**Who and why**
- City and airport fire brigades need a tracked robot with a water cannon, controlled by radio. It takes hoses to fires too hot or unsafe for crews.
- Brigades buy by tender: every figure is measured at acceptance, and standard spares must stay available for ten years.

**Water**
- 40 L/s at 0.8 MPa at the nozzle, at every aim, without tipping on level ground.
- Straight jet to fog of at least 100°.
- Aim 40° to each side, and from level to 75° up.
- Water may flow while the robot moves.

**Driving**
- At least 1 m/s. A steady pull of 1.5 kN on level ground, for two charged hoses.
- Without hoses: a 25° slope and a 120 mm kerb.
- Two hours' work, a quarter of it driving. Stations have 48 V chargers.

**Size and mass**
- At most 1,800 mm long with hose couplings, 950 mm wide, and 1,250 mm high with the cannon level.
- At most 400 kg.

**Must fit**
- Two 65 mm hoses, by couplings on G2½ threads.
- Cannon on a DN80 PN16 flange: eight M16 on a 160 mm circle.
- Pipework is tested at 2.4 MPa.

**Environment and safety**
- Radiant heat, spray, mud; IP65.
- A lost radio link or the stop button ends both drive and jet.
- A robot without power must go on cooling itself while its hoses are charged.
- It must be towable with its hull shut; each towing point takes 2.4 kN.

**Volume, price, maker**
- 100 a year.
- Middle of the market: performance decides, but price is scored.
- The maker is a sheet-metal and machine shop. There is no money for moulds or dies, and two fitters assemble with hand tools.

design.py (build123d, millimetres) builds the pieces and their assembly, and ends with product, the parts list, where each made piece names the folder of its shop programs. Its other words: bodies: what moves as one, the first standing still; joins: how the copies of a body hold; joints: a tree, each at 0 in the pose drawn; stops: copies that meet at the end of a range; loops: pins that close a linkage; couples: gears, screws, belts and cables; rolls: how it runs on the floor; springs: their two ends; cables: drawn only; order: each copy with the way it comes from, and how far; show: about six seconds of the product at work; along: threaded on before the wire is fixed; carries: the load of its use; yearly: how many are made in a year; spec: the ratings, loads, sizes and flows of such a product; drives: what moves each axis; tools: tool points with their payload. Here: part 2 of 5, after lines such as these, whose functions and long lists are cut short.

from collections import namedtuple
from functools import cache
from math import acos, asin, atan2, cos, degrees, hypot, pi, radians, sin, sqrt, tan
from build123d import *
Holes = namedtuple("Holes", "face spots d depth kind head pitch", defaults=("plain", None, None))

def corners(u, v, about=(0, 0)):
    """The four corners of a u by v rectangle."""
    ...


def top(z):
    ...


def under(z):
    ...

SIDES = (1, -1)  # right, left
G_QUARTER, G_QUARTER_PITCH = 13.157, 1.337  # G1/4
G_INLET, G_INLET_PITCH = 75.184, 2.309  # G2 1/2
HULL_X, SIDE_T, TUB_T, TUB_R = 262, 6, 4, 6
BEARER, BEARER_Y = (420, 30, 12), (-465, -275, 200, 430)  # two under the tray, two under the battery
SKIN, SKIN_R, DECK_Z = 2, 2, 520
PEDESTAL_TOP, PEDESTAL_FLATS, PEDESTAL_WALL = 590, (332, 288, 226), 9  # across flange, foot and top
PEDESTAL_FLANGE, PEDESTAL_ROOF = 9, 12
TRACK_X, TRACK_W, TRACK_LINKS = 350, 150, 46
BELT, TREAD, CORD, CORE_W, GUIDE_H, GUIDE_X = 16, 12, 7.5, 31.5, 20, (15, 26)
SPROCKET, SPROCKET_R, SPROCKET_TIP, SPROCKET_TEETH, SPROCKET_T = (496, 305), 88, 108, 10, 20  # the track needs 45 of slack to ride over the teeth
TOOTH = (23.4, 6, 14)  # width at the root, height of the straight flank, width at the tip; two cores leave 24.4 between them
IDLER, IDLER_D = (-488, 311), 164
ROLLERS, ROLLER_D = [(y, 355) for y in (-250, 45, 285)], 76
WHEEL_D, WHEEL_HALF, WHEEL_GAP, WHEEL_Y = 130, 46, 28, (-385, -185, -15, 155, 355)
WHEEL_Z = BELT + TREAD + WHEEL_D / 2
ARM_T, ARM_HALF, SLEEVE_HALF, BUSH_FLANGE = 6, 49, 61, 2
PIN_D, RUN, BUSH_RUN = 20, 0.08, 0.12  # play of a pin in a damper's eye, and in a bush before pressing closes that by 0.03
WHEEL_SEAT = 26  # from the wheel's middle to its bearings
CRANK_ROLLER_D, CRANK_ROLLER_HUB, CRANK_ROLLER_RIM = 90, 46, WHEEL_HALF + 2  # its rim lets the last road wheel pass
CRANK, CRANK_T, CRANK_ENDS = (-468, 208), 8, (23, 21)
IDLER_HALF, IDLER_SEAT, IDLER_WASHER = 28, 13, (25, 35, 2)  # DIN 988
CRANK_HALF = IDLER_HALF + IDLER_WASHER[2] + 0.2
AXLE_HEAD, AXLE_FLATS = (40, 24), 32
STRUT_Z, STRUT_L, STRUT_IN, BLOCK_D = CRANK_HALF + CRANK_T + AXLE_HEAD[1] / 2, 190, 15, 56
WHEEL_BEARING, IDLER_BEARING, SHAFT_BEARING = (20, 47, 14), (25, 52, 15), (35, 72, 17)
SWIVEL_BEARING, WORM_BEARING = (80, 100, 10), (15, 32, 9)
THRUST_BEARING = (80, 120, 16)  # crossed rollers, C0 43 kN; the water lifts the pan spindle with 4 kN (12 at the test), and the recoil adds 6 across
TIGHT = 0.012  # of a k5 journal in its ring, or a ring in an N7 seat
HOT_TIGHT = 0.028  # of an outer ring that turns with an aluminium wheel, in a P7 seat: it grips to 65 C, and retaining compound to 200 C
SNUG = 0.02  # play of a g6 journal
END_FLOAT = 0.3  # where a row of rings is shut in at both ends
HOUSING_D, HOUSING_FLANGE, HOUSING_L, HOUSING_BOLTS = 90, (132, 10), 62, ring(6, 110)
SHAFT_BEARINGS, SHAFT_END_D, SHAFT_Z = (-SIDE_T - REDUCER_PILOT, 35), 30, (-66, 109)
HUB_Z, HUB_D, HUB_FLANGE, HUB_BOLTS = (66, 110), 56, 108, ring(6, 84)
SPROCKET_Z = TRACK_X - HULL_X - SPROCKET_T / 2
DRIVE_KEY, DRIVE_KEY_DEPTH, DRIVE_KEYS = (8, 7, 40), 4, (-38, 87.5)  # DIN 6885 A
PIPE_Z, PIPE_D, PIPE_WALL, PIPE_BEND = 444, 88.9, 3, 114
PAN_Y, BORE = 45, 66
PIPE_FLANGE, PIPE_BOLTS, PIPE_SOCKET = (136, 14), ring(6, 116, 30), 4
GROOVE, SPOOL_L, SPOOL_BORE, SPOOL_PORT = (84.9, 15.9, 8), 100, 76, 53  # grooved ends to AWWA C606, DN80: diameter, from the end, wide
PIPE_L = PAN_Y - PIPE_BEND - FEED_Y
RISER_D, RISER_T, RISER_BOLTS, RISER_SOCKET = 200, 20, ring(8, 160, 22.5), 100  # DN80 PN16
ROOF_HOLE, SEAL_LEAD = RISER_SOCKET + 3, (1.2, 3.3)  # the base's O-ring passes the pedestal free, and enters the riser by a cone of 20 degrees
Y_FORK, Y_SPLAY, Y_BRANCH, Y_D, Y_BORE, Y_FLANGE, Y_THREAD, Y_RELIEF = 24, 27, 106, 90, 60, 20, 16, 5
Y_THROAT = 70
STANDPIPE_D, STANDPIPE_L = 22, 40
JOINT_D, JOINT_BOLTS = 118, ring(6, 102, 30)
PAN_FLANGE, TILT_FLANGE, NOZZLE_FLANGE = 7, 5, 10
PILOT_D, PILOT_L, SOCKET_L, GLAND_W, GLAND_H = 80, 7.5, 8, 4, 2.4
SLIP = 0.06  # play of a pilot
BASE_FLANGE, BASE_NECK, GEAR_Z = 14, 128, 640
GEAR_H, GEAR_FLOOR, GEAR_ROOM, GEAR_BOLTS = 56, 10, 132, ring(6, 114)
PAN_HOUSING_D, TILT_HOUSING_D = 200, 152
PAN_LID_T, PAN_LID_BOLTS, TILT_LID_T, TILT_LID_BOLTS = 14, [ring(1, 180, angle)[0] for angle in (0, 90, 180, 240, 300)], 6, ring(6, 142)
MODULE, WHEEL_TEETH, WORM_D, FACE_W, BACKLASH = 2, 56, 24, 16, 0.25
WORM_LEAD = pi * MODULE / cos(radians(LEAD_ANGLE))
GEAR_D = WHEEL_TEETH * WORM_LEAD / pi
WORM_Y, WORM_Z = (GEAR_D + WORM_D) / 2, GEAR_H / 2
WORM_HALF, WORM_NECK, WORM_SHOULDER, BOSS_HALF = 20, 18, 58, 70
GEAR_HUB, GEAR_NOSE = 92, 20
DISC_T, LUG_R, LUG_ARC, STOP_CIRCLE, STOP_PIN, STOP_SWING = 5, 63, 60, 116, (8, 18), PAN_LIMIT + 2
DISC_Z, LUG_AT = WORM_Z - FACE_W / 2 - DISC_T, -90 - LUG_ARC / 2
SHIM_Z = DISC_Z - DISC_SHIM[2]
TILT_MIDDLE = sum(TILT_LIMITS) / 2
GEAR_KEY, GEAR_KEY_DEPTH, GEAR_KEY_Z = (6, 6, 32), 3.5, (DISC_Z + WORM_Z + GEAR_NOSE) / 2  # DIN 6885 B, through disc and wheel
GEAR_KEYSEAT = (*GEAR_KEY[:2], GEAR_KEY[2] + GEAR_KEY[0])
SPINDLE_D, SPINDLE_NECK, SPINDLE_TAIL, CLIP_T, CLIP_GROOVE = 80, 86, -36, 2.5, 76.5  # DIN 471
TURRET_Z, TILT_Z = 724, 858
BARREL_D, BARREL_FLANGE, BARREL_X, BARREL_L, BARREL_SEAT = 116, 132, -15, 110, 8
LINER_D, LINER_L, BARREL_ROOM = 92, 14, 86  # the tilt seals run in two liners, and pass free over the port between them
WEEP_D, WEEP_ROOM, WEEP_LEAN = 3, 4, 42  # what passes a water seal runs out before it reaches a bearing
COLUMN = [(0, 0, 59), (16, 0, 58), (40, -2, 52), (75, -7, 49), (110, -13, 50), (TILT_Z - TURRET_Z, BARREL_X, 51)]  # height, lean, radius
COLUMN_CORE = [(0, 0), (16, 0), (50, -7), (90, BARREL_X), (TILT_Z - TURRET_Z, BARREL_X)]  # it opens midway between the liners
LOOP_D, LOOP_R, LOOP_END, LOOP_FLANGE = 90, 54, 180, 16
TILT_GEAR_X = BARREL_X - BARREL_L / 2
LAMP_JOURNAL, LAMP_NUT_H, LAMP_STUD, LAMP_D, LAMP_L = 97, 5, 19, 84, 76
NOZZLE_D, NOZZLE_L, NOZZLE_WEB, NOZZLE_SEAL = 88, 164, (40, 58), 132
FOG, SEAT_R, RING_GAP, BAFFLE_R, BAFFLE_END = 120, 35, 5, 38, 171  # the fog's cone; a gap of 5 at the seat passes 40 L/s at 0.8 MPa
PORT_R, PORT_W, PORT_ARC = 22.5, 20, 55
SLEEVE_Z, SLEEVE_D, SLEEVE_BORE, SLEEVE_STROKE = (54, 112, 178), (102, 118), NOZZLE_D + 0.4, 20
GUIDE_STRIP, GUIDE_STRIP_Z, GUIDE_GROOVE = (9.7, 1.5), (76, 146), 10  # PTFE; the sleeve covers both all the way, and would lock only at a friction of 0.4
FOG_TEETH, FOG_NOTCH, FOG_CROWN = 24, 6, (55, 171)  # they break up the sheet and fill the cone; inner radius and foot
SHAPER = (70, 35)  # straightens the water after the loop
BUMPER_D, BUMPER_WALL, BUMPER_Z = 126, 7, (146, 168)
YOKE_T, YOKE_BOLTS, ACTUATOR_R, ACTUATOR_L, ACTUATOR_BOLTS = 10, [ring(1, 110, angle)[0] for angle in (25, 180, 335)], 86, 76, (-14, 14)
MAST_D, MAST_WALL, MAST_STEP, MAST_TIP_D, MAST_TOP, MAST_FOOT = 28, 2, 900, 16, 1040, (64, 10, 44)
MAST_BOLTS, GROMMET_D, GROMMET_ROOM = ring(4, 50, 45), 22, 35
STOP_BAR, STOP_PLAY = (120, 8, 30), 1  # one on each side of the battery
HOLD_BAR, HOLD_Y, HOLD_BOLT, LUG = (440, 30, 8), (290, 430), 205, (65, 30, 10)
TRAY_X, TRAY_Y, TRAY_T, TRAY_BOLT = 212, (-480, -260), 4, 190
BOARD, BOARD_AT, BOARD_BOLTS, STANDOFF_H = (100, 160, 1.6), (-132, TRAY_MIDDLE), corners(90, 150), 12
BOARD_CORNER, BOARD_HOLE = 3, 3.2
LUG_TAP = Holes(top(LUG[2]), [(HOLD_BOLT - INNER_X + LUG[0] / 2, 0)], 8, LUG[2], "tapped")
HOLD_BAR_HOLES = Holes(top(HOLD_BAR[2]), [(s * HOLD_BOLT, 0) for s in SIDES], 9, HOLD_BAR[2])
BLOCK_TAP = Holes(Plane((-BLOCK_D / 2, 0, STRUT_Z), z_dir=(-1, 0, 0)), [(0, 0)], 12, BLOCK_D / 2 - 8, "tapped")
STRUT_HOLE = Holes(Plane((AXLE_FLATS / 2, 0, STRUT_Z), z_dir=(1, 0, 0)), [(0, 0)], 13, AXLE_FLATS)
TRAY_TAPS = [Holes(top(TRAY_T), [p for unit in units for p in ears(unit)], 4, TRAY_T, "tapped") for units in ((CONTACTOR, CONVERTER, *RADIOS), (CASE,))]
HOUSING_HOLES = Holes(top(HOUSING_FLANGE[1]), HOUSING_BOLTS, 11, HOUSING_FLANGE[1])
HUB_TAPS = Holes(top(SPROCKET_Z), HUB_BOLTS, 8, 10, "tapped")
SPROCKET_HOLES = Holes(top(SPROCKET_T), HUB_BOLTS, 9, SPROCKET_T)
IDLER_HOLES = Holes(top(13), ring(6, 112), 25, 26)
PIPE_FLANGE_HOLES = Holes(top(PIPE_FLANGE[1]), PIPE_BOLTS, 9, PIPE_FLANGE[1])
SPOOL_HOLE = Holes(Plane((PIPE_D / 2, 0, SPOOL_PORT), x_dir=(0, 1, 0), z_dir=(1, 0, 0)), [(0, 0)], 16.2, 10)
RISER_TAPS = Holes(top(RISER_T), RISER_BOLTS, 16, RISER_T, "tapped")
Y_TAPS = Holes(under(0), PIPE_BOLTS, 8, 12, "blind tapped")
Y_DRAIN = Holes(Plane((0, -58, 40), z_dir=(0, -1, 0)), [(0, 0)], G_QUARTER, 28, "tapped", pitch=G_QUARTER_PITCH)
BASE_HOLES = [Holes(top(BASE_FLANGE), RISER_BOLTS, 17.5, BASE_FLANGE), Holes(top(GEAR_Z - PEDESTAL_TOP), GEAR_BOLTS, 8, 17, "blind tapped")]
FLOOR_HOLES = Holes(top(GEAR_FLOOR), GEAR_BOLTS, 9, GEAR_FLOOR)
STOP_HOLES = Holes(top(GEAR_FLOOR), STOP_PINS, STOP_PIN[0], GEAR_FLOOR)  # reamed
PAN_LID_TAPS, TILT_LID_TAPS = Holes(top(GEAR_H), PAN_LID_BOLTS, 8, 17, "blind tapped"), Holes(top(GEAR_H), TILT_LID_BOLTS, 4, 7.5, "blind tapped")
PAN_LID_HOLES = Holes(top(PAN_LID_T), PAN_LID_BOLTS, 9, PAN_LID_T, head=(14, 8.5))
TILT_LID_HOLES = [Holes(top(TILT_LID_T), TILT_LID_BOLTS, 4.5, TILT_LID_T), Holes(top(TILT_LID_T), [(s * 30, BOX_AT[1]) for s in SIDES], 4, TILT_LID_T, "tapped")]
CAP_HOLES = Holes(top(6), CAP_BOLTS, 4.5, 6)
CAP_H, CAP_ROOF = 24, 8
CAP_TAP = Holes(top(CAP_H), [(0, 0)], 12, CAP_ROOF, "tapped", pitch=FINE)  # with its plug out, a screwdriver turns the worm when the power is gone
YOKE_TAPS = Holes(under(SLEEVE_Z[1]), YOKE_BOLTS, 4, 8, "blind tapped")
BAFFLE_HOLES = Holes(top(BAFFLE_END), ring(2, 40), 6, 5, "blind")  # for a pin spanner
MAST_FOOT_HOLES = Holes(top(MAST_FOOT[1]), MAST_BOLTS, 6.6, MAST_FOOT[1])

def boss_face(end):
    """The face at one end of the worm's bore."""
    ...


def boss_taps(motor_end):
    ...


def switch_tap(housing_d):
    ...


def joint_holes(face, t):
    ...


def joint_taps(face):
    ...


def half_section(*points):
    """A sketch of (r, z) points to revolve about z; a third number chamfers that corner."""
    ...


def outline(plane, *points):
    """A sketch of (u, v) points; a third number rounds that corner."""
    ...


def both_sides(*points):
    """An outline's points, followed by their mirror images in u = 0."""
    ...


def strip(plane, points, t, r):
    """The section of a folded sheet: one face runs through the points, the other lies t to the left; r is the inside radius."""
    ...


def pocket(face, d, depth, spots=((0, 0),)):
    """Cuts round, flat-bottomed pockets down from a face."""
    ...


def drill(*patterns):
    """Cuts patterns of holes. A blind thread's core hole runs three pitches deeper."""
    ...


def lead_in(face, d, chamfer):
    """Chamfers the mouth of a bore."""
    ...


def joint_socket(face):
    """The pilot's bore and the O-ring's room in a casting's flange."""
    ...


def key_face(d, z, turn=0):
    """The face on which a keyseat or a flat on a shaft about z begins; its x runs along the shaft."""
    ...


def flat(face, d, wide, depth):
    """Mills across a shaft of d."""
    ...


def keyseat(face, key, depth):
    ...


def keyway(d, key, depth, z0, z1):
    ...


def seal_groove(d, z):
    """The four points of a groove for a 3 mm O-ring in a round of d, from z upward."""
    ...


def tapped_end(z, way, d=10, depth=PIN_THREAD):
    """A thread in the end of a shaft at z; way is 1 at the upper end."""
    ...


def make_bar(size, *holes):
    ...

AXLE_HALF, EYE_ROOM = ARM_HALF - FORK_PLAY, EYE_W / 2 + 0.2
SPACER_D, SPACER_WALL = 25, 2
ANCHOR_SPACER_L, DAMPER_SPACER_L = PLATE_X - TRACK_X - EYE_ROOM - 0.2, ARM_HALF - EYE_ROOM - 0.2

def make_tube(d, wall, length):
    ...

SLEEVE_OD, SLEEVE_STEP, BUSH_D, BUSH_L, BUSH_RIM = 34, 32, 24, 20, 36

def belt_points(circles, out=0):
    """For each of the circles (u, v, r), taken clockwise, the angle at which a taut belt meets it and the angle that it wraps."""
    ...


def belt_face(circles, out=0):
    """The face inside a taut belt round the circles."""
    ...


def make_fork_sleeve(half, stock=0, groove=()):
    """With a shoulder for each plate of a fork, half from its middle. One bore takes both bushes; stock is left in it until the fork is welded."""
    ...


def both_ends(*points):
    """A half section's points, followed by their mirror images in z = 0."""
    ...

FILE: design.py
def make_wheel_axle():
    journal = (WHEEL_BEARING[0] - SNUG) / 2
    with BuildPart() as part:
        revolve(half_section(*both_ends((0, AXLE_HALF), (journal, AXLE_HALF, 1), (journal, WHEEL_SEAT), (12.5, WHEEL_SEAT))))
        drill(tapped_end(-AXLE_HALF, -1), tapped_end(AXLE_HALF, 1))
    return part.part


WHEEL_WAIST, WHEEL_SPACER = 58, (SPACER_D, SPACER_WALL, ARM_HALF - WHEEL_SEAT - WHEEL_BEARING[2] - END_FLOAT)


def make_wheel_spacer():
    """Keeps a wheel bearing on its shoulder when the robot turns on the spot"""
    return make_tube(*WHEEL_SPACER)


def make_road_wheel():
    """Two dished rims, which run either side of the track's guide lugs."""
    seat, floor = (WHEEL_BEARING[1] - HOT_TIGHT) / 2, WHEEL_SEAT + WHEEL_BEARING[2]
    with BuildPart() as part:
        revolve(half_section(*both_ends((20, WHEEL_SEAT), (seat, WHEEL_SEAT), (seat, floor, 0.5), (52, floor), (57, WHEEL_HALF), (WHEEL_D / 2, WHEEL_HALF, 1.5), (WHEEL_D / 2, WHEEL_GAP), (WHEEL_WAIST / 2, WHEEL_GAP))))
    return part.part


ROLLER_WAIST = 30


def make_return_roller():
    half = SLEEVE_HALF + BUSH_FLANGE
    with BuildPart() as part:
        revolve(half_section(*both_ends((PIN_D / 2 + 0.1, half, 0.5), (ROLLER_WAIST / 2, half, 0.5), (ROLLER_WAIST / 2, WHEEL_HALF), (ROLLER_D / 2, WHEEL_HALF, 1.5), (ROLLER_D / 2, WHEEL_GAP), (ROLLER_WAIST / 2, WHEEL_GAP))))
    return part.part


IDLER_RIM, IDLER_BOSS = 13, 66


def make_idler():
    seat = (IDLER_BEARING[1] - HOT_TIGHT) / 2
    with BuildPart() as part:
        revolve(half_section(*both_ends((22, IDLER_SEAT), (seat, IDLER_SEAT), (seat, IDLER_HALF, 0.5), (IDLER_BOSS / 2, IDLER_HALF, 1), (IDLER_BOSS / 2, IDLER_RIM), (IDLER_D / 2, IDLER_RIM, 2))))
        drill(IDLER_HOLES)
    return part.part


AXLE_TAIL = -CRANK_HALF - CRANK_T - END_FLOAT
AXLE_FLAT_FACES = [key_face(AXLE_HEAD[0], STRUT_Z, turn) for turn in (0, 180)]


def make_idler_axle():
    """Goes through both plates of the crank, and is free to turn in them; the strut passes through its head."""
    r, neck, (head, high) = (IDLER_BEARING[0] - SNUG) / 2, CRANK_HALF + CRANK_T, AXLE_HEAD
    with BuildPart() as part:
        revolve(half_section((0, AXLE_TAIL), (r, AXLE_TAIL, 1), (r, neck), (head / 2, neck, 0.5), (head / 2, neck + high, 1), (0, neck + high)))
        for face in AXLE_FLAT_FACES:
            flat(face, head, high + 2, (head - AXLE_FLATS) / 2)
        drill(tapped_end(AXLE_TAIL, -1), STRUT_HOLE)
    return part.part


def make_idler_spacer():
    return make_tube(30, 2, 2 * IDLER_SEAT)


def make_crank_sleeve(stock=0):
    return make_fork_sleeve(CRANK_HALF, stock)


def make_crank_roller():
    """Runs on the sleeve between the crank's plate and the bush's flange; its nose is hollowed over the weld."""
    bore, hub, r, nose, end = SLEEVE_STEP / 2 + 0.15, CRANK_ROLLER_HUB / 2, CRANK_ROLLER_D / 2, CRANK_HALF + CRANK_T + END_FLOAT, SLEEVE_HALF - END_FLOAT
    return make_turned((bore, nose, 4.5), (hub, nose), (hub, CRANK_ROLLER_RIM), (r, CRANK_ROLLER_RIM, 1), (r, end, 1), (bore, end, 0.5))


def make_crank_plate():
    axle = (IDLER[0] - CRANK[0], IDLER[1] - CRANK[1])
    with BuildPart() as part:
        extrude(belt_face([(0, 0, CRANK_ENDS[0]), (*axle, CRANK_ENDS[1])]), CRANK_T)
        pocket(top(CRANK_T), SLEEVE_STEP + 0.3, CRANK_T)
        pocket(top(CRANK_T), IDLER_BEARING[0] + 0.2, CRANK_T, [axle])
    return part.part


def make_tension_block():
    """Takes the place of the spacer on the rearmost anchor pin, and holds the strut's front end."""
    bore, end = PIN_D / 2 + 0.05, EYE_ROOM + ANCHOR_SPACER_L
    with BuildPart() as part:
        revolve(half_section((bore, EYE_ROOM, 0.5), (SPACER_D / 2, EYE_ROOM), (SPACER_D / 2, 2 * STRUT_Z - end), (BLOCK_D / 2, 2 * STRUT_Z - end, 1), (BLOCK_D / 2, end, 1), (bore, end)))
        drill(BLOCK_TAP)
    return part.part


END_WASHER_T = 5


def make_end_washer():
    with BuildPart() as part:
        revolve(half_section((5.25, 0), (16.5, 0), (16.5, END_WASHER_T, 1), (5.25, END_WASHER_T)))
    return part.part


# Track drive

SEAL_Z, SHAFT_STEP = SHAFT_BEARINGS[1] + SHAFT_BEARING[2], SHAFT_BEARINGS[0] - 1.5
SHAFT_SEAL = (35, 55, 8)


def make_bearing_housing():
    r, seat, seal = HOUSING_D / 2, (SHAFT_BEARING[1] - TIGHT) / 2, SHAFT_SEAL[1] / 2
    with BuildPart() as part:
        revolve(half_section((seat, SHAFT_BEARINGS[0], 1), (r, SHAFT_BEARINGS[0], 1), (r, 0), (HOUSING_FLANGE[0] / 2, 0), (HOUSING_FLANGE[0] / 2, HOUSING_FLANGE[1], 1), (r, HOUSING_FLANGE[1]), (r, HOUSING_L, 3),
                             (19, HOUSING_L), (19, SEAL_Z + SHAFT_SEAL[2]), (seal, SEAL_Z + SHAFT_SEAL[2]), (seal, SEAL_Z, 0.5), (seat, SEAL_Z)))
        drill(HOUSING_HOLES)
    return part.part


def make_output_shaft():
    inner, end, seat = (SHAFT_END_D + TIGHT) / 2, (SHAFT_END_D - SNUG) / 2, (SHAFT_BEARING[0] + TIGHT) / 2
    collar = (SHAFT_BEARINGS[0] + SHAFT_BEARING[2], SHAFT_BEARINGS[1])
    with BuildPart() as part:
        revolve(half_section((0, SHAFT_Z[0]), (inner, SHAFT_Z[0], 1), (inner, SHAFT_STEP), (seat, SHAFT_STEP, 0.5), (seat, collar[0]), (21, collar[0]), (21, collar[1]), (seat, collar[1]),
                             (seat, HUB_Z[0], 1), (end, HUB_Z[0]), (end, SHAFT_Z[1], 1), (0, SHAFT_Z[1])))
        for z in DRIVE_KEYS:
            keyseat(key_face(SHAFT_END_D, z), DRIVE_KEY, DRIVE_KEY_DEPTH)
        drill(tapped_end(SHAFT_Z[1], 1))
    return part.part


def make_sprocket_hub():
    r, bore, back = HUB_D / 2 - SLIP / 2, SHAFT_END_D / 2, SPROCKET_Z - HUB_TAPS.depth
    with BuildPart() as part:
        revolve(half_section((bore, HUB_Z[0], 0.5), (r, HUB_Z[0]), (r, back), (HUB_FLANGE / 2, back, 0.5), (HUB_FLANGE / 2, SPROCKET_Z, 0.5), (r, SPROCKET_Z), (r, HUB_Z[1], 1), (bore, HUB_Z[1], 0.3)))
        keyway(SHAFT_END_D, DRIVE_KEY, DRIVE_KEY_DEPTH, *HUB_Z)
        drill(HUB_TAPS)
    return part.part


def make_sprocket():
    wide, straight, tip = TOOTH
    with BuildPart() as part:
        with BuildSketch():
            Circle(SPROCKET_R)
            with PolarLocations(0, SPROCKET_TEETH):
                add(outline(Plane.XY, *both_sides((wide / 2, SPROCKET_R - 5), (wide / 2, SPROCKET_R + straight, 12), (tip / 2, SPROCKET_TIP, 5))))
            Circle(HUB_D / 2, mode=Mode.SUBTRACT)
            with PolarLocations(66, 5, 18):
                Circle(10, mode=Mode.SUBTRACT)
        extrude(amount=SPROCKET_T)
        drill(SPROCKET_HOLES)
    return part.part


# Waterway

def branch_face(side, along=Y_BRANCH):
    """A plane across one branch of the Y, so far from the fork."""
    way = Vector(side * sin(radians(Y_SPLAY)), 0, cos(radians(Y_SPLAY)))
    return Plane(Vector(0, 0, Y_FORK) + way * along, x_dir=(way.Z, 0, -way.X), z_dir=way)


def make_y_outside():
    """The pattern has wax fillets of R3 in its inside corners"""
    with BuildPart() as part:
        for s in SIDES:
            with Locations(branch_face(s, 0)):
                Cylinder(Y_D / 2, Y_BRANCH, rotation=(0, 0, 90 - 90 * s), align=(Align.CENTER, Align.CENTER, Align.MIN))
        revolve(half_section((0, 0), (PIPE_FLANGE[0] / 2, 0), (PIPE_FLANGE[0] / 2, Y_FLANGE - 2), (62, Y_FLANGE + 1), (54, Y_FLANGE + 6), (50, 50), (42, 72), (0, 84)))
        with Locations(Y_DRAIN.face):
            Cone(15, 12, 20, align=(Align.CENTER, Align.CENTER, Align.MAX))
    return part.part


def make_y_core(past=0):
    """The waterway as cored; it runs on past the faces for the core's prints."""
    with BuildPart() as part:
        for s in SIDES:
            with Locations(branch_face(s, 0)):
                Cylinder(Y_BORE / 2, Y_BRANCH + past, rotation=(0, 0, 90 - 90 * s), align=(Align.CENTER, Align.CENTER, Align.MIN))
        revolve(half_section((0, -past), (Y_THROAT / 2, -past), (Y_THROAT / 2, 44), (26, 62), (0, 68)))
    return part.part


def make_inlet_y():
    with BuildPart() as part:
        add(make_y_outside())
        add(make_y_core(1), mode=Mode.SUBTRACT)
        joint_socket(under(0))
        for s in SIDES:
            pocket(branch_face(s), G_INLET, Y_THREAD + Y_RELIEF)  # G2 1/2
        drill(Y_TAPS, Y_DRAIN)
    return part.part


def make_pipe_flange():
    (d, t), pilot, reach = PIPE_FLANGE, PILOT_D / 2 - SLIP / 2, TUB_T + SKIN + PILOT_L
    with BuildPart() as part:
        revolve(half_section((Y_THROAT / 2, -reach), (pilot, -reach, 1), (pilot, 0), (d / 2, 0), (d / 2, t, 1), (PIPE_D / 2 + 0.2, t, 0.5), (PIPE_D / 2 + 0.2, t - PIPE_SOCKET), (PIPE_D / 2 - PIPE_WALL, t - PIPE_SOCKET), (Y_THROAT / 2, 0)))
        drill(PIPE_FLANGE_HOLES)
    return part.part


def make_feed_pipe():
    with BuildPart() as part:
        with BuildSketch(Plane.XZ):
            Circle(PIPE_D / 2)
            Circle(PIPE_D / 2 - PIPE_WALL, mode=Mode.SUBTRACT)
        extrude(amount=-PIPE_L)
    return part.part


def grooved_end(z, way):
    """The outside of a grooved pipe end at z, from its face on; way is 1 if the pipe rises from there."""
    d, near, wide = GROOVE
    return [(PIPE_D / 2, z, 0.5), (PIPE_D / 2, z + way * near), (d / 2, z + way * near), (d / 2, z + way * (near + wide)), (PIPE_D / 2, z + way * (near + wide))]


def make_pipe_spool():
    """One on each side of the main valve: grooved for a coupling at one end, and thinned to the pipe's wall for the weld at the other."""
    with BuildPart() as part:
        revolve(half_section((SPOOL_BORE / 2, 0), *grooved_end(0, 1), (PIPE_D / 2, SPOOL_L), (PIPE_D / 2 - PIPE_WALL, SPOOL_L), (SPOOL_BORE / 2, SPOOL_L - 14)))
        drill(SPOOL_HOLE)
    return part.part


RISER_DEPTH = 14


def make_riser_flange(stock=0):
    """With stock in the socket, which is bored once the pipe is welded."""
    bore, socket, (out, down) = PIPE_D / 2 - PIPE_WALL, RISER_SOCKET / 2 - stock, SEAL_LEAD
    with BuildPart() as part:
        revolve(half_section((bore, 0), (RISER_D / 2, 0, 1), (RISER_D / 2, RISER_T, 1), (RISER_SOCKET / 2 + out, RISER_T), (socket, RISER_T - down * (1 + stock / out)),
                             (socket, RISER_T - RISER_DEPTH), (bore, RISER_T - RISER_DEPTH)))
        drill(RISER_TAPS)
    return part.part


STANDPIPE_TAP = Holes(top(STANDPIPE_L), [(0, 0)], G_QUARTER, 13, "blind tapped", pitch=G_QUARTER_PITCH)


def make_standpipe():
    with BuildPart() as part:
        revolve(half_section((4, -PIPE_WALL), (8, -PIPE_WALL, 0.5), (8, 0), (STANDPIPE_D / 2, 0), (STANDPIPE_D / 2, STANDPIPE_L, 1), (4, STANDPIPE_L)))
        drill(STANDPIPE_TAP)
    return part.part

# Monitor

BASE_SEAL_Z, SWIVEL_SEAT = -PEDESTAL_ROOF - 9, SWIVEL_BEARING[1] - TIGHT
SEAL_PLAY, BEARING_RELIEF = 0.2, (LINER_D, BARREL_SEAT + WEEP_ROOM)  # the relief clears the inner ring, and gathers what weeps
SEAL_BORE = SPINDLE_D + SEAL_PLAY
BASE_WEEP = Holes(Plane((0, -BASE_NECK / 2, GEAR_Z - PEDESTAL_TOP - BARREL_SEAT - WEEP_ROOM / 2), z_dir=(0, -1, 0)), [(0, 0)], WEEP_D, (BASE_NECK - LINER_D) / 2 + 1)


def make_monitor_base():
    high, spigot, foot = GEAR_Z - PEDESTAL_TOP, RISER_SOCKET - SLIP, -PEDESTAL_ROOF - RISER_DEPTH + 1
    seat, step, relief, floor = high - BARREL_SEAT, high + SPINDLE_TAIL - 2, BEARING_RELIEF[0] / 2, high - BEARING_RELIEF[1]
    with BuildPart() as part:
        revolve(half_section((BORE / 2, foot, 3), (spigot / 2, foot, 1), *seal_groove(spigot, BASE_SEAL_Z), (spigot / 2, 0), (RISER_D / 2, 0), (RISER_D / 2, BASE_FLANGE, 2), (BASE_NECK / 2, BASE_FLANGE), (BASE_NECK / 2, high),
                             (SWIVEL_SEAT / 2, high, 0.5), (SWIVEL_SEAT / 2, seat), (relief, seat), (relief, floor), (SEAL_BORE / 2, floor, 1.5), (SEAL_BORE / 2, step), (BORE / 2, step)))
        drill(*BASE_HOLES, BASE_WEEP)
    return part.part


def gear_housing_outline(d):
    """A drum with a square boss for the worm."""
    back, front = WORM_Y - GEAR_H / 2, max(WORM_Y + GEAR_H / 2, d / 2)
    with BuildSketch() as sketch:
        Circle(d / 2)
        if hypot(BOSS_HALF, back) < d / 2:  # room for gearmotor and cap
            add(outline(Plane.XY, *both_sides((d, back - 13), (d, d))), mode=Mode.SUBTRACT)
        add(outline(Plane.XY, *both_sides((BOSS_HALF, 0), (BOSS_HALF, front, 2))))
        fillet([v for v in sketch.vertices() if abs(abs(v.X) - BOSS_HALF) < 0.01 and v.Y < back], 12)
    return sketch.sketch


def make_gear_housing(d, motor_end, lid_taps):
    with BuildPart() as part:
        extrude(gear_housing_outline(d), GEAR_H)
        pocket(top(GEAR_H), GEAR_ROOM, GEAR_H - GEAR_FLOOR)
        pocket(top(GEAR_FLOOR), SWIVEL_BEARING[1], GEAR_FLOOR)  # centres it on the bearing
        pocket(boss_face(1), WORM_BEARING[1], 2 * BOSS_HALF)  # cap and gearmotor shut the bearings in
        drill(FLOOR_HOLES, STOP_HOLES, lid_taps, switch_tap(d), *boss_taps(motor_end))
    return part.part


def make_pan_housing():
    return make_gear_housing(PAN_HOUSING_D, -1, PAN_LID_TAPS)


def make_tilt_housing():
    return make_gear_housing(TILT_HOUSING_D, 1, TILT_LID_TAPS)


UPPER_BEARING_Z = WORM_Z + GEAR_NOSE
LID_PILOT = 4


def make_pan_lid():
    """Holds the spindle down against the water, by the thrust bearing; its lip closes on the O-ring in the spindle's neck."""
    foot, pilot, bore = UPPER_BEARING_Z - GEAR_H, GEAR_ROOM / 2 - SLIP / 2, (THRUST_BEARING[1] - TIGHT) / 2
    seat, neck, lip, high = foot + THRUST_BEARING[2], (SPINDLE_NECK + SEAL_PLAY) / 2, SPINDLE_NECK / 2 + 2, PAN_LID_T + 3
    with BuildPart() as part:
        revolve(half_section((bore, foot, 0.5), (pilot, foot, 0.5), (pilot, 0), (PAN_HOUSING_D / 2, 0), (PAN_HOUSING_D / 2, PAN_LID_T, 2),
                             (lip, PAN_LID_T), (lip, high), (neck, high, 0.3), (neck, seat + 1, 1), (bore - 6, seat + 1), (bore - 6, seat), (bore, seat)))
        drill(PAN_LID_HOLES)
    return part.part


LAMP_SEAL, LID_RECESS = (25, 35, 7), 2  # the recess takes the spindle's end, which needs 6 of metal beyond its circlip


def make_tilt_lid():
    pilot, high = GEAR_ROOM / 2 - SLIP / 2, TILT_LID_T + 5
    with BuildPart() as part:
        revolve(half_section((13.5, LID_RECESS), (SPINDLE_D / 2 + 2, LID_RECESS), (SPINDLE_D / 2 + 2, 0), (pilot - 5, 0), (pilot - 3, -LID_PILOT), (pilot, -LID_PILOT, 0.5), (pilot, 0), (TILT_HOUSING_D / 2, 0), (TILT_HOUSING_D / 2, TILT_LID_T, 1), (24, TILT_LID_T), (24, high, 1),
                             (LAMP_SEAL[1] / 2, high, 0.5), (LAMP_SEAL[1] / 2, high - LAMP_SEAL[2]), (13.5, high - LAMP_SEAL[2])))
        drill(*TILT_LID_HOLES)
    return part.part


def clip_groove(z, below=SPINDLE_D):
    return [(below / 2, z), (CLIP_GROOVE / 2, z), (CLIP_GROOVE / 2, z + CLIP_T + 0.15), (SPINDLE_D / 2, z + CLIP_T + 0.15)]


# Both spindles are measured from the foot of their gear housing
PAN_FACE, PAN_SEAL_Z, PAN_CLIP_Z = TURRET_Z - GEAR_Z, SPINDLE_TAIL + 6, SHIM_Z - CLIP_T - 0.15
PAN_JOURNAL = SPINDLE_D - SNUG  # below the circlip; greased, it slides into the lower bearing, whose inner ring turns with the recoil and needs no grip
NECK_SEAL_Z, SPACER_Z = GEAR_H + PAN_LID_T - 3, SWIVEL_BEARING[2] - BARREL_SEAT
TILT_FACE, TILT_CLIP_Z, TILT_BORE_END = TILT_GEAR_X - LOOP_R, WORM_Z + GEAR_NOSE, 32
WINDOW_W = BARREL_L - 2 * (BEARING_RELIEF[1] + LINER_L)
TILT_SEALS_Z = [-BARREL_L / 2 + s * (WINDOW_W + LINER_L) / 2 - GLAND_W / 2 for s in (-1, 1)]  # in the middle of each liner


def make_pan_spindle():
    r, pilot, shoulder, back = SPINDLE_D / 2, PILOT_D / 2 - SLIP / 2, UPPER_BEARING_Z + THRUST_BEARING[2], PAN_FACE - PAN_FLANGE
    with BuildPart() as part:
        revolve(half_section((BORE / 2, SPINDLE_TAIL, 1), (PAN_JOURNAL / 2, SPINDLE_TAIL, 1.5), *seal_groove(PAN_JOURNAL, PAN_SEAL_Z), *clip_groove(PAN_CLIP_Z, PAN_JOURNAL), (r, shoulder), (SPINDLE_NECK / 2, shoulder, 0.5),
                             *seal_groove(SPINDLE_NECK, NECK_SEAL_Z), (SPINDLE_NECK / 2, back), (JOINT_D / 2, back, 0.5), (JOINT_D / 2, PAN_FACE), (pilot, PAN_FACE), (pilot, PAN_FACE + PILOT_L, 1), (BORE / 2, PAN_FACE + PILOT_L)))
        keyseat(key_face(SPINDLE_D, GEAR_KEY_Z), GEAR_KEYSEAT, GEAR_KEY_DEPTH)
        drill(joint_holes(under(back), PAN_FLANGE))
    return part.part


def make_spindle_spacer(length):
    bore, r = SEAL_BORE / 2, SPINDLE_NECK / 2
    return make_turned((bore, 0, 0.6), (r, 0), (r, length), (bore, length, 0.6))


def make_pan_spacer():
    """Takes the monitor's weight from the circlip to the lower bearing. It goes on the spindle before the O-ring."""
    return make_spindle_spacer(SHIM_Z - CLIP_T - SPACER_Z - END_FLOAT)


def make_tilt_spacer():
    return make_spindle_spacer(SHIM_Z - SPACER_Z - END_FLOAT)


def make_stop_disc():
    with BuildPart() as part:
        with BuildSketch():
            with BuildLine():
                arc = CenterArc((0, 0), LUG_R, LUG_AT - LUG_ARC / 2, LUG_ARC)
                Polyline(arc @ 1, (0, 0), arc @ 0)
            make_face()
            Circle(GEAR_HUB / 2 + 3)
            Circle(SEAL_BORE / 2, mode=Mode.SUBTRACT)
        extrude(amount=DISC_T)
        keyway(SPINDLE_D, (GEAR_KEY[0] + 0.1, GEAR_KEY[1]), GEAR_KEY_DEPTH, 0, DISC_T)
    return part.part


def window_face():
    """The face on which the tilt spindle's window begins. It looks down the turret at half elevation."""
    return key_face(SPINDLE_D, -BARREL_L / 2, 90 + TILT_MIDDLE)


def make_tilt_spindle():
    r, pilot, back, shoulder = SPINDLE_D / 2, PILOT_D / 2 - SLIP / 2, TILT_FACE + TILT_FLANGE, -BARREL_L + BARREL_SEAT - SWIVEL_BEARING[2]
    end = GEAR_H + LID_RECESS - 1
    with BuildPart() as part:
        revolve(half_section((0, TILT_BORE_END), (BORE / 2, TILT_BORE_END), (BORE / 2, TILT_FACE - PILOT_L), (pilot, TILT_FACE - PILOT_L, 1), (pilot, TILT_FACE), (JOINT_D / 2, TILT_FACE), (JOINT_D / 2, back, 0.5), (SPINDLE_NECK / 2, back), (SPINDLE_NECK / 2, shoulder), (r, shoulder),
                             *seal_groove(SPINDLE_D, TILT_SEALS_Z[0]), *seal_groove(SPINDLE_D, TILT_SEALS_Z[1]), *clip_groove(TILT_CLIP_Z), (r, end, 1.5), (LAMP_SEAL[0] / 2, end), (LAMP_SEAL[0] / 2, LAMP_JOURNAL, 1), (0, LAMP_JOURNAL)))
        flat(window_face(), SPINDLE_D, WINDOW_W, r)
        keyseat(key_face(SPINDLE_D, GEAR_KEY_Z, TILT_MIDDLE), GEAR_KEYSEAT, GEAR_KEY_DEPTH)
        drill(joint_holes(top(back), TILT_FLANGE), tapped_end(LAMP_JOURNAL, 1))
    return part.part


WORM_END, WORM_SLOT = WORM_SHOULDER + WORM_BEARING[2], (5, 8)  # in both ends: for the gearmotor's tang, and for a screwdriver
WORM_ROOT, WORM_TIP = WORM_D / 2 - 1.25 * MODULE, WORM_D / 2 + MODULE
WORM_GAP = WORM_LEAD / 2 - 2.5 * MODULE * tan(radians(20))  # at the root


WORM_JOURNAL, WORM_RELIEF = WORM_BEARING[0] + TIGHT, (14.4, WORM_SHOULDER + 2)


def make_worm_blank(stock=0):
    """With stock on the journals, which are ground."""
    journal, (relief, reach) = WORM_JOURNAL / 2 + stock, WORM_RELIEF
    with BuildPart() as part:
        revolve(half_section(*both_ends((0, WORM_END), (journal, WORM_END, 0.5 + stock), (journal, reach), (relief / 2, reach), (relief / 2, WORM_SHOULDER), (WORM_NECK / 2, WORM_SHOULDER),
                                        (WORM_NECK / 2, WORM_HALF), (WORM_TIP, WORM_HALF, 3))))
    return part.part


def make_worm():
    """One right-handed start; a gap lies on +x at z = 0."""
    flare = WORM_GAP / 2 + (WORM_TIP + 0.5 - WORM_ROOT) * tan(radians(20))
    gap = half_section((WORM_ROOT, -WORM_GAP / 2), (WORM_TIP + 0.5, -flare), (WORM_TIP + 0.5, flare), (WORM_ROOT, WORM_GAP / 2))
    with BuildPart() as turn:
        sweep(gap, Edge.make_helix(WORM_LEAD, WORM_LEAD, WORM_D / 2), is_frenet=True)
    with BuildPart() as part:
        add(make_worm_blank())
        for k in range(-4, 4):
            add(Pos(0, 0, k * WORM_LEAD) * turn.part, mode=Mode.SUBTRACT)
        with Locations(top(WORM_END), under(-WORM_END)):
            Box(WORM_SLOT[0], WORM_NECK, WORM_SLOT[1], align=(Align.CENTER, Align.CENTER, Align.MAX), mode=Mode.SUBTRACT)
    return part.part


def make_worm_cap():
    pilot, deep = WORM_BEARING[1] / 2 - SLIP / 2, BOSS_HALF - WORM_END - END_FLOAT
    with BuildPart() as part:
        revolve(half_section((0, CAP_H - CAP_ROOF), (13, CAP_H - CAP_ROOF), (13, -deep), (pilot, -deep, 0.5), (pilot, 0), (GEAR_H / 2, 0), (GEAR_H / 2, CAP_HOLES.depth, 1), (17, CAP_HOLES.depth), (17, CAP_H, 4), (0, CAP_H)))
        drill(CAP_HOLES, CAP_TAP)
    return part.part


def barrel_face(side):
    """The end of the turret's barrel: 1 right, -1 left."""
    return Plane((BARREL_X + side * BARREL_L / 2, 0, TILT_Z - TURRET_Z), x_dir=(0, 1, 0), z_dir=(side, 0, 0))


TURRET_TAPS = Holes(barrel_face(-1), GEAR_BOLTS, 8, 17, "blind tapped")
BARREL_CORE, WEEP_WAY = 78, Vector(0, 0, -1).rotate(Axis.X, -WEEP_LEAN)  # down and back, past the column
TURRET_WEEPS = [Holes(Plane(barrel_face(s).offset(-BARREL_SEAT - WEEP_ROOM / 2).origin + WEEP_WAY * (d / 2 + 0.5), z_dir=WEEP_WAY), [(0, 0)], WEEP_D, (d - LINER_D) / 2 + 2)
                for s, d in zip(SIDES, (BARREL_D, BARREL_FLANGE))]


def rounds(rows):
    return [Plane((x, 0, z), x_dir=(-1, 0, 0)) * Face(Wire.make_circle(r)) for z, x, r in rows]


def make_turret_outside():
    """The pattern has wax fillets of R3 in its inside corners"""
    with BuildPart() as part:
        loft(rounds(COLUMN))
        barrel = half_section((0, 0), (BARREL_FLANGE / 2, 0), (BARREL_FLANGE / 2, -23), (BARREL_D / 2 + 1, -29), (BARREL_D / 2, -BARREL_L), (0, -BARREL_L))
        seam_up = Plane(barrel_face(-1).origin, x_dir=(0, 0, 1), z_dir=(-1, 0, 0))
        revolve(seam_up * barrel, Axis(seam_up.origin, seam_up.z_dir))
    return part.part


def make_turret_core(past=0):
    with BuildPart() as part:
        loft(rounds([(z, x, BORE / 2) for z, x in COLUMN_CORE]))
        with Locations(barrel_face(1).offset(past)):
            Cylinder(BARREL_CORE / 2, BARREL_L + 2 * past, rotation=(0, 0, 90), align=(Align.CENTER, Align.CENTER, Align.MAX))
        with Locations((0, 0, 0)):
            Cylinder(BORE / 2, past, rotation=(0, 0, 180), align=(Align.CENTER, Align.CENTER, Align.MAX))
    return part.part


def make_turret():
    with BuildPart() as part:
        add(make_turret_outside())
        add(make_turret_core(1), mode=Mode.SUBTRACT)
        pocket(barrel_face(1).offset(5), BARREL_D + 1, 5)  # spot face
        pocket(barrel_face(1), BARREL_ROOM, BARREL_L)
        for s in SIDES:
            pocket(barrel_face(s), LINER_D, BEARING_RELIEF[1] + LINER_L)
            pocket(barrel_face(s), SWIVEL_SEAT, BARREL_SEAT)
            lead_in(barrel_face(s), SWIVEL_SEAT, 0.5)
        joint_socket(under(0))
        drill(joint_taps(under(0)), TURRET_TAPS, *TURRET_WEEPS)
    return part.part


def make_seal_liner():
    """A lead-in of 22 degrees at each end lets an O-ring in from either side."""
    r, bore, half = LINER_D / 2 + 0.025, SEAL_BORE / 2, LINER_L / 2  # pressed in
    with BuildPart() as part:
        revolve(half_section(*both_ends((bore, half - 2), (bore + 0.8, half), (r, half, 0.8))))
    return part.part


LOOP_INLET = Plane((LOOP_R, 0, 0), x_dir=(0, 1, 0), z_dir=(-1, 0, 0))
LOOP_OUTLET = Plane((0, LOOP_END, 0), x_dir=(0, 0, 1), z_dir=(0, 1, 0))


def make_loop_run(d, past=0):
    """Out to the right, forward and back to the middle, so that the jet's recoil passes through both axes."""
    with BuildPart() as part:
        with BuildLine() as path:
            if past:
                Line((LOOP_R - past, 0), (LOOP_R, 0))
            out = JernArc((LOOP_R, 0), (1, 0), LOOP_R, 180)
            back = JernArc(out @ 1, out % 1, LOOP_R, -90)
            Line(back @ 1, (0, LOOP_END + past))
        with BuildSketch(LOOP_INLET.offset(past)):
            Circle(d / 2)
        sweep(path=path.line)
    return part.part


def make_loop_outside():
    flange = half_section((0, 0), (JOINT_D / 2, 0), (JOINT_D / 2, -LOOP_FLANGE + 1), (LOOP_D / 2 + 5, -LOOP_FLANGE), (LOOP_D / 2 + 1, -LOOP_FLANGE - 3), (LOOP_D / 2 - 8, -LOOP_FLANGE - 14), (0, -LOOP_FLANGE - 14))
    with BuildPart() as part:
        add(make_loop_run(LOOP_D))
        for face in (LOOP_INLET, LOOP_OUTLET):
            revolve(face * flange, Axis(face.origin, face.z_dir))
    return part.part


def make_loop():
    with BuildPart() as part:
        add(make_loop_outside())
        add(make_loop_run(BORE, 1), mode=Mode.SUBTRACT)
        for face in (LOOP_INLET, LOOP_OUTLET):
            joint_socket(face)
            drill(joint_taps(face))
    return part.part


NOZZLE_TAP = Holes(top(NOZZLE_WEB[1]), [(0, 0)], 12, NOZZLE_WEB[1] - NOZZLE_WEB[0], "tapped")


def nozzle_ports():
    with BuildSketch(top(NOZZLE_WEB[0])) as sketch:
        for k in range(3):
            SlotArc(Edge.make_circle(PORT_R, start_angle=120 * k, end_angle=120 * k + PORT_ARC), PORT_W)
    return sketch.sketch


def fog_cone(r):
    """The z at which the nozzle's seat, and the sheet of water that leaves it, reach the radius r."""
    return NOZZLE_L - (NOZZLE_D / 2 - 1.5 - r) / tan(radians(FOG / 2))


STRIP_R = SLEEVE_BORE / 2 - 0.05 - GUIDE_STRIP[1]


def make_nozzle_body():
    """The sleeve squeezes its O-ring by 0.35; that and the guide strips are greased."""
    r, bore, pilot, lip, room = NOZZLE_D / 2 - 0.05, BORE / 2, PILOT_D / 2 - SLIP / 2, NOZZLE_D / 2 - 1.5, SHAPER[0] / 2 - 0.02
    rear, front = [[(r, z), (STRIP_R, z), (STRIP_R, z + GUIDE_GROOVE), (r, z + GUIDE_GROOVE)] for z in GUIDE_STRIP_Z]
    with BuildPart() as part:
        revolve(half_section((0, NOZZLE_WEB[0]), (bore, NOZZLE_WEB[0]), (bore, SHAPER[1] - PILOT_L), (room, SHAPER[1] - PILOT_L), (room, -PILOT_L, 0.5), (pilot, -PILOT_L, 1), (pilot, 0), (JOINT_D / 2, 0),
                             (JOINT_D / 2, NOZZLE_FLANGE, 0.5), (r, NOZZLE_FLANGE), *rear, *seal_groove(2 * r, NOZZLE_SEAL), *front,
                             (r, NOZZLE_L, 0.5), (lip, NOZZLE_L), (SEAT_R, fog_cone(SEAT_R)), (bore, fog_cone(SEAT_R) - 4), (bore, NOZZLE_WEB[1]), (0, NOZZLE_WEB[1])))
        extrude(nozzle_ports(), NOZZLE_WEB[1] - NOZZLE_WEB[0], mode=Mode.SUBTRACT)
        drill(joint_holes(top(NOZZLE_FLANGE), NOZZLE_FLANGE), NOZZLE_TAP)
    return part.part


BAFFLE_THREAD = (NOZZLE_WEB[0], NOZZLE_WEB[1] - 3)


def make_baffle():
    """Its cone stands the ring gap off the seat, and spreads the water into a sheet."""
    stem, ahead = 9, RING_GAP / sin(radians(FOG / 2))
    with BuildPart() as part:
        revolve(half_section((0, BAFFLE_THREAD[0]), (6, BAFFLE_THREAD[0], 1.2), (6, BAFFLE_THREAD[1]), (4.7, BAFFLE_THREAD[1]), (4.7, NOZZLE_WEB[1]), (stem, NOZZLE_WEB[1]),
                             (stem, fog_cone(stem) + ahead), (BAFFLE_R, fog_cone(BAFFLE_R) + ahead), (BAFFLE_R, BAFFLE_END, 1), (0, BAFFLE_END)))
        drill(BAFFLE_HOLES)
    return part.part


def make_sleeve_blank():
    (rear, step, front), (small, large), r, groove = SLEEVE_Z, SLEEVE_D, SLEEVE_BORE / 2, BUMPER_D / 2 - BUMPER_WALL
    mouth, foot = FOG_CROWN
    with BuildPart() as part:
        revolve(half_section((r, rear, 1.5), (small / 2, rear, 2), (small / 2, step), (large / 2, step), (large / 2, BUMPER_Z[0]), (groove, BUMPER_Z[0]), (groove, BUMPER_Z[1]), (large / 2, BUMPER_Z[1]), (large / 2, front, 1),
                             (mouth, front), (mouth, foot), (r, foot - (mouth - r) / tan(radians(FOG / 2)))))
    return part.part


def make_pattern_sleeve():
    """Drawn back, its teeth stand in the sheet of water and make the fog; pushed forward, its bore turns the sheet into a jet."""
    with BuildPart() as part:
        add(make_sleeve_blank())
        with BuildSketch(top(FOG_CROWN[1])):
            with PolarLocations(SLEEVE_D[1] / 2, FOG_TEETH):
                Rectangle(SLEEVE_D[1] - 2 * FOG_CROWN[0] + 4, FOG_NOTCH)
        extrude(amount=SLEEVE_Z[2] - FOG_CROWN[1], mode=Mode.SUBTRACT)
        drill(YOKE_TAPS)
    return part.part


def make_nozzle_bumper():
    return make_tube(BUMPER_D, BUMPER_WALL, BUMPER_Z[1] - BUMPER_Z[0])


def make_sleeve_yoke():
    with BuildPart() as part:
        extrude(belt_face([(0, 0, 63), (ACTUATOR_R, 0, 12)]), YOKE_T)
        pocket(top(YOKE_T), SLEEVE_D[0] + 0.4, YOKE_T)
        drill(*YOKE_HOLES)
    return part.part


YOKE_HOLES = [Holes(top(YOKE_T), YOKE_BOLTS, 4.5, YOKE_T), Holes(top(YOKE_T), [(ACTUATOR_R, 0)], 6.6, YOKE_T)]
BRACKET_T = 10  # bracket and yoke bear the actuator's stall, both ways, against a sleeve that is stuck
BRACKET_BOLTS = [JOINT_BOLTS[0], JOINT_BOLTS[-1]]
BRACKET_HOLES = [Holes(top(BRACKET_T), BRACKET_BOLTS, 6.6, BRACKET_T), Holes(top(BRACKET_T), [(ACTUATOR_R + u, 0) for u in ACTUATOR_BOLTS], 4.5, BRACKET_T)]


def make_actuator_bracket():
    with BuildPart() as part:
        extrude(outline(Plane.XY, (32, -37, 2), (56, -37, 10), (ACTUATOR_R + 24, -18, 6), (ACTUATOR_R + 24, 18, 6), (56, 37, 10), (32, 37, 2)), BRACKET_T)
        pocket(top(BRACKET_T), NOZZLE_D + 0.6, BRACKET_T)
        drill(*BRACKET_HOLES)
    return part.part


# Mast

MAST_SEAT = 14
MAST_TUBE_L = MAST_STEP - DECK_Z - MAST_SEAT
MAST_TIP_L, MAST_THREAD, MAST_THREAD_D, MAST_BORE = MAST_TOP - MAST_STEP, 18, 14, 8  # M14 x 1.5


def make_mast_foot():
    d, t, high = MAST_FOOT
    with BuildPart() as part:
        revolve(half_section((10, 3.5, 1), (GROMMET_ROOM / 2, 3.5), (GROMMET_ROOM / 2, 0), (d / 2, 0), (d / 2, t, 1), (18, t), (18, high, 2), (MAST_D / 2 + 0.15, high, 0.5), (MAST_D / 2 + 0.15, MAST_SEAT), (10, MAST_SEAT)))
        drill(MAST_FOOT_HOLES)
    return part.part


def make_mast_tube():
    return make_tube(MAST_D, MAST_WALL, MAST_TUBE_L)


def make_mast_tip():
    plug, r, stud, bore = MAST_D / 2 - MAST_WALL - 0.15, MAST_TIP_D / 2, MAST_THREAD_D / 2, MAST_BORE / 2
    with BuildPart() as part:
        revolve(half_section((bore, -12), (plug, -12, 1), (plug, 0), (MAST_D / 2, 0), (MAST_D / 2, 4), (r, 12), (r, MAST_TIP_L), (stud - 1.1, MAST_TIP_L), (stud - 1.1, MAST_TIP_L + 3), (stud, MAST_TIP_L + 3),
                             (stud, MAST_TIP_L + MAST_THREAD, 1), (bore, MAST_TIP_L + MAST_THREAD)))
    return part.part


# Electrics

def make_tray():
    line = [(-TRAY_X, 22), (-TRAY_X, 0), (TRAY_X, 0), (TRAY_X, 22)]
    with BuildPart() as part:
        extrude(strip(Plane.XZ.offset(-TRAY_Y[1]), line, TRAY_T, TRAY_T), TRAY_Y[1] - TRAY_Y[0])
        pocket(top(TRAY_T), 7, TRAY_T, [(s * TRAY_BOLT, y) for s in SIDES for y in BEARER_Y[:2]])
        drill(*TRAY_TAPS)
    return part.part


def make_battery_stop():
    return make_bar(STOP_BAR)


def make_battery_lug():
    return make_bar(LUG, LUG_TAP)


def make_battery_bar():
    return make_bar(HOLD_BAR, HOLD_BAR_HOLES)


def make_controller_board():
    with BuildPart() as part:
        with BuildSketch():
            RectangleRounded(*BOARD[:2], BOARD_CORNER)
        extrude(amount=BOARD[2])
        pocket(top(BOARD[2]), BOARD_HOLE, BOARD[2], BOARD_BOLTS)
    return part.part


# Bought parts, by their outsides

FROM_FACE = (Align.CENTER, Align.CENTER, Align.MIN)
CAP_HEADS = {3: (5.5, 2.5), 4: (7, 3), 5: (8.5, 4), 6: (10, 5), 8: (13, 6), 10: (16, 8), 16: (24, 14)}  # ISO 4762: head, key
BUTTON_HEADS = {4: (7.6, 2.2, 2.5), 6: (10.5, 3.3, 4), 8: (14, 4.4, 5)}  # ISO 7380: head, height, key
HEXAGONS = {8: (13, 5.3, 6.8), 10: (16, 6.4, 8.4), 12: (18, 7.5, 10.8)}  # ISO 4017 and 4032: across flats, head, nut


def hexagon(z, flats, high, mode=Mode.ADD, sides=6):
    with BuildSketch(top(z)) as sketch:
        RegularPolygon(flats / 2, sides, major_radius=False)
    extrude(sketch.sketch, high, mode=mode)


def make_turned(*points):
    with BuildPart() as part:
        revolve(half_section(*points))
    return part.part


@cache
def make_screw(standard):
    kind, size = standard.split(" M")
    d, length = map(int, size.split("x"))
    with BuildPart() as part:
        revolve(half_section((0, -length), (d / 2, -length, 0.6), (d / 2, 0), (0, 0)))
        if kind == "ISO4017":
            hexagon(0, *HEXAGONS[d][:2])
        elif kind == "ISO7380":
            head, high, key = BUTTON_HEADS[d]
            revolve(half_section((0, 0), (head / 2, 0), (head / 2, 0.18 * high), (0.41 * head, 0.6 * high), (head / 4, high), (0, high)))
            hexagon(0.4 * high, key, high, Mode.SUBTRACT)
        else:
            revolve(half_section((0, 0), (CAP_HEADS[d][0] / 2, 0), (CAP_HEADS[d][0] / 2, d, d / 12), (0, d)))
            hexagon(0.45 * d, CAP_HEADS[d][1], d, Mode.SUBTRACT)
    return part.part


def make_nut(d, flats, high):
    with BuildPart() as part:
        hexagon(0, flats, high)
        pocket(top(high), d, high)
    return part.part


def make_full_nut(d):
    return make_nut(d, HEXAGONS[d][0], HEXAGONS[d][2])


def make_threaded_rod(d, length):
    return make_turned((0, -length), (d / 2, -length, 0.6), (d / 2, 0), (0, 0))


def make_stop_pin():
    d, length = STOP_PIN
    return make_turned((0, 0), (d / 2, 0, 0.8), (d / 2, length, 0.8), (0, length))


PLUG_THREAD = 12


def make_screw_plug():
    with BuildPart() as part:
        revolve(half_section((0, -PLUG_THREAD), (6, -PLUG_THREAD, 1), (6, 0), (8.5, 0), (8.5, 3, 0.5), (0, 3)))
        hexagon(-4, 6, 7, Mode.SUBTRACT)
    return part.part


PIN_WASHER, EYE_WASHER, VALVE_WASHER = (10.5, 25, 4), (13.5, 44, 4), (Y_BORE, 75, Y_RELIEF + 1)  # bore, outside, thickness


def make_washer(bore, outside, t):
    return make_tube(outside, (outside - bore) / 2, t)


def make_inner_ring(size):
    bore, outside, width = size
    r = bore / 2 + 0.16 * (outside - bore)
    return make_tube(2 * r, r - bore / 2, width)


def make_swivel_ring():
    """An inner ring, with the corners that lead the spindles' O-rings through it."""
    with BuildPart() as part:
        add(make_inner_ring(SWIVEL_BEARING))
        for face in (under(0), top(SWIVEL_BEARING[2])):
            lead_in(face, SWIVEL_BEARING[0], 0.6)
    return part.part


def make_outer_ring(size):
    """With its balls and seals."""
    bore, outside, width = size
    r, land = bore / 2 + 0.16 * (outside - bore) + 0.1, bore / 2 + 0.31 * (outside - bore)
    return make_turned((r, 0.3), (land, 0.3), (land, 0), (outside / 2, 0), (outside / 2, width), (land, width), (land, width - 0.3), (r, width - 0.3))


def make_o_ring(bore):
    with BuildPart() as part:
        Torus(bore / 2 + 1.5, 1.5)
    return part.part


def make_lip_seal(size):
    """Its rubber jacket is 0.2 larger than the bore that it is named for."""
    bore, outside, width = size
    return make_turned((bore / 2, width / 2 - 1), (bore / 2 + 2, 0), (outside / 2 + 0.1, 0), (outside / 2 + 0.1, width), (bore / 2 + 2, width), (bore / 2, width / 2 + 1))


def make_key(key, depth):
    with BuildPart() as part:
        with BuildSketch(top(-depth)):
            SlotOverall(key[2], key[0])
        extrude(amount=key[1])
    return part.part


THROAT_R, HOB_R, RIM_R = WORM_D / 2 - MODULE, WORM_D / 2 + 1.25 * MODULE, GEAR_D / 2 + 1.5 * MODULE  # the first two about the worm's axis


def flank_point(z, reach, side):
    """The point of the worm wheel's flank that meets the point of the worm's which lies z off the wheel's middle, and reaches so far from the worm's axis. The gap lies on +y."""
    r, rise, flare = hypot(reach, z), WORM_LEAD / (2 * pi), tan(radians(20))
    along = side * (WORM_LEAD / 4 + BACKLASH / 2 - (r - WORM_D / 2) * flare) - rise * atan2(z, reach)
    touches = (WORM_D / 2 - reach) / (rise * z / r ** 2 - side * flare * reach / r)
    return Vector(touches, WORM_Y - reach).rotate(Axis.Z, degrees((touches - along) / (GEAR_D / 2)))

def tooth_gap(z):
    deepest, beyond = sqrt(HOB_R ** 2 - z ** 2), WORM_Y - RIM_R - 0.5
    flanks = [[flank_point(z, beyond, s), flank_point(z, (beyond + deepest) / 2, s), flank_point(z, deepest, s).normalized() * (WORM_Y - deepest)] for s in SIDES]
    with BuildSketch(top(z)) as sketch:
        with BuildLine():
            for flank in flanks:
                ThreePointArc(*flank)
            for end in (0, -1):
                Line(flanks[0][end], flanks[1][end])
        make_face()
    return sketch.sketch


def make_worm_wheel():
    """A gear maker's wheel, throated with a hob of the worm's own form. The flanks bear along lines: 220 MPa on two teeth at 60 N m, and 390 on one at the peak."""
    r, half = (SPINDLE_D + SLIP) / 2, FACE_W / 2
    with BuildPart() as gap:
        loft([tooth_gap(k * (half + 0.5) / 3) for k in range(-3, 4)])
    with BuildPart() as part:
        revolve(half_section((r, -half, 0.3), (RIM_R, -half), (RIM_R, half), (GEAR_HUB / 2, half), (GEAR_HUB / 2, GEAR_NOSE, 0.5), (r, GEAR_NOSE, 0.3)))
        Torus(WORM_Y, THROAT_R, mode=Mode.SUBTRACT)
        with PolarLocations(0, WHEEL_TEETH):
            add(gap.part, mode=Mode.SUBTRACT)
        keyway(SPINDLE_D, GEAR_KEY, GEAR_KEY_DEPTH, -half, GEAR_NOSE)
    return part.part


def make_wheel_key():
    with BuildPart() as part:
        with BuildSketch(top(-GEAR_KEY_DEPTH)):
            Rectangle(GEAR_KEY[2], GEAR_KEY[0])
        extrude(amount=GEAR_KEY[1])
    return part.part


def make_guide_strip():
    wide, t = GUIDE_STRIP
    with BuildPart() as part:
        add(make_tube(2 * (STRIP_R + t), t, wide))
        extrude(outline(Plane.XY, *corners(10, 2, (STRIP_R, 0))), wide, mode=Mode.SUBTRACT)  # its ends don't meet
    return part.part


def make_stream_shaper():
    d, long = SHAPER
    with BuildPart() as part:
        with BuildSketch():
            Circle(d / 2)
            Circle(BORE / 2, mode=Mode.SUBTRACT)
            with PolarLocations(0, 3):
                Rectangle(BORE + 1, 1.5)
        extrude(amount=long)
    return part.part


def make_circlip():
    with BuildPart() as part:
        add(make_tube(90, (90 - CLIP_GROOVE) / 2, CLIP_T))
        extrude(outline(Plane.XY, (0, 0), (-50, 8), (-50, -8)), CLIP_T, mode=Mode.SUBTRACT)
    return part.part


TRACK_WHEELS = [(*SPROCKET, SPROCKET_R), (WHEEL_Y[-1], WHEEL_Z, WHEEL_D / 2), (WHEEL_Y[0], WHEEL_Z, WHEEL_D / 2), (*IDLER, IDLER_D / 2)]


def track_stations():
    """The middle of each core on the cord line, with x along the track and y outward; a window lies on top of the sprocket."""
    arcs, runs = belt_points(TRACK_WHEELS, CORD), []
    for (u0, v0, r0, a0, wrap0), (u, v, r, a, wrap) in zip(arcs, arcs[1:] + arcs[:1]):
        start = Pos(u0, v0) * Rot(0, 0, degrees(a) - 90) * Pos(0, r0)
        runs.append((r0 * wrap0, lambda s, u=u0, v=v0, r=r0, a=a0: Pos(u, v) * Rot(0, 0, degrees(a - s / r) - 90) * Pos(0, r)))
        runs.append((hypot(u + r * cos(a) - start.position.X, v + r * sin(a) - start.position.Y), lambda s, start=start: start * Pos(s, 0)))
    whole, places = sum(length for length, _ in runs), []
    for k in range(TRACK_LINKS):
        s = (k + 0.5) * whole / TRACK_LINKS
        for length, place in runs:
            if s <= length:
                places.append(place(s))
                break
            s -= length
    return places
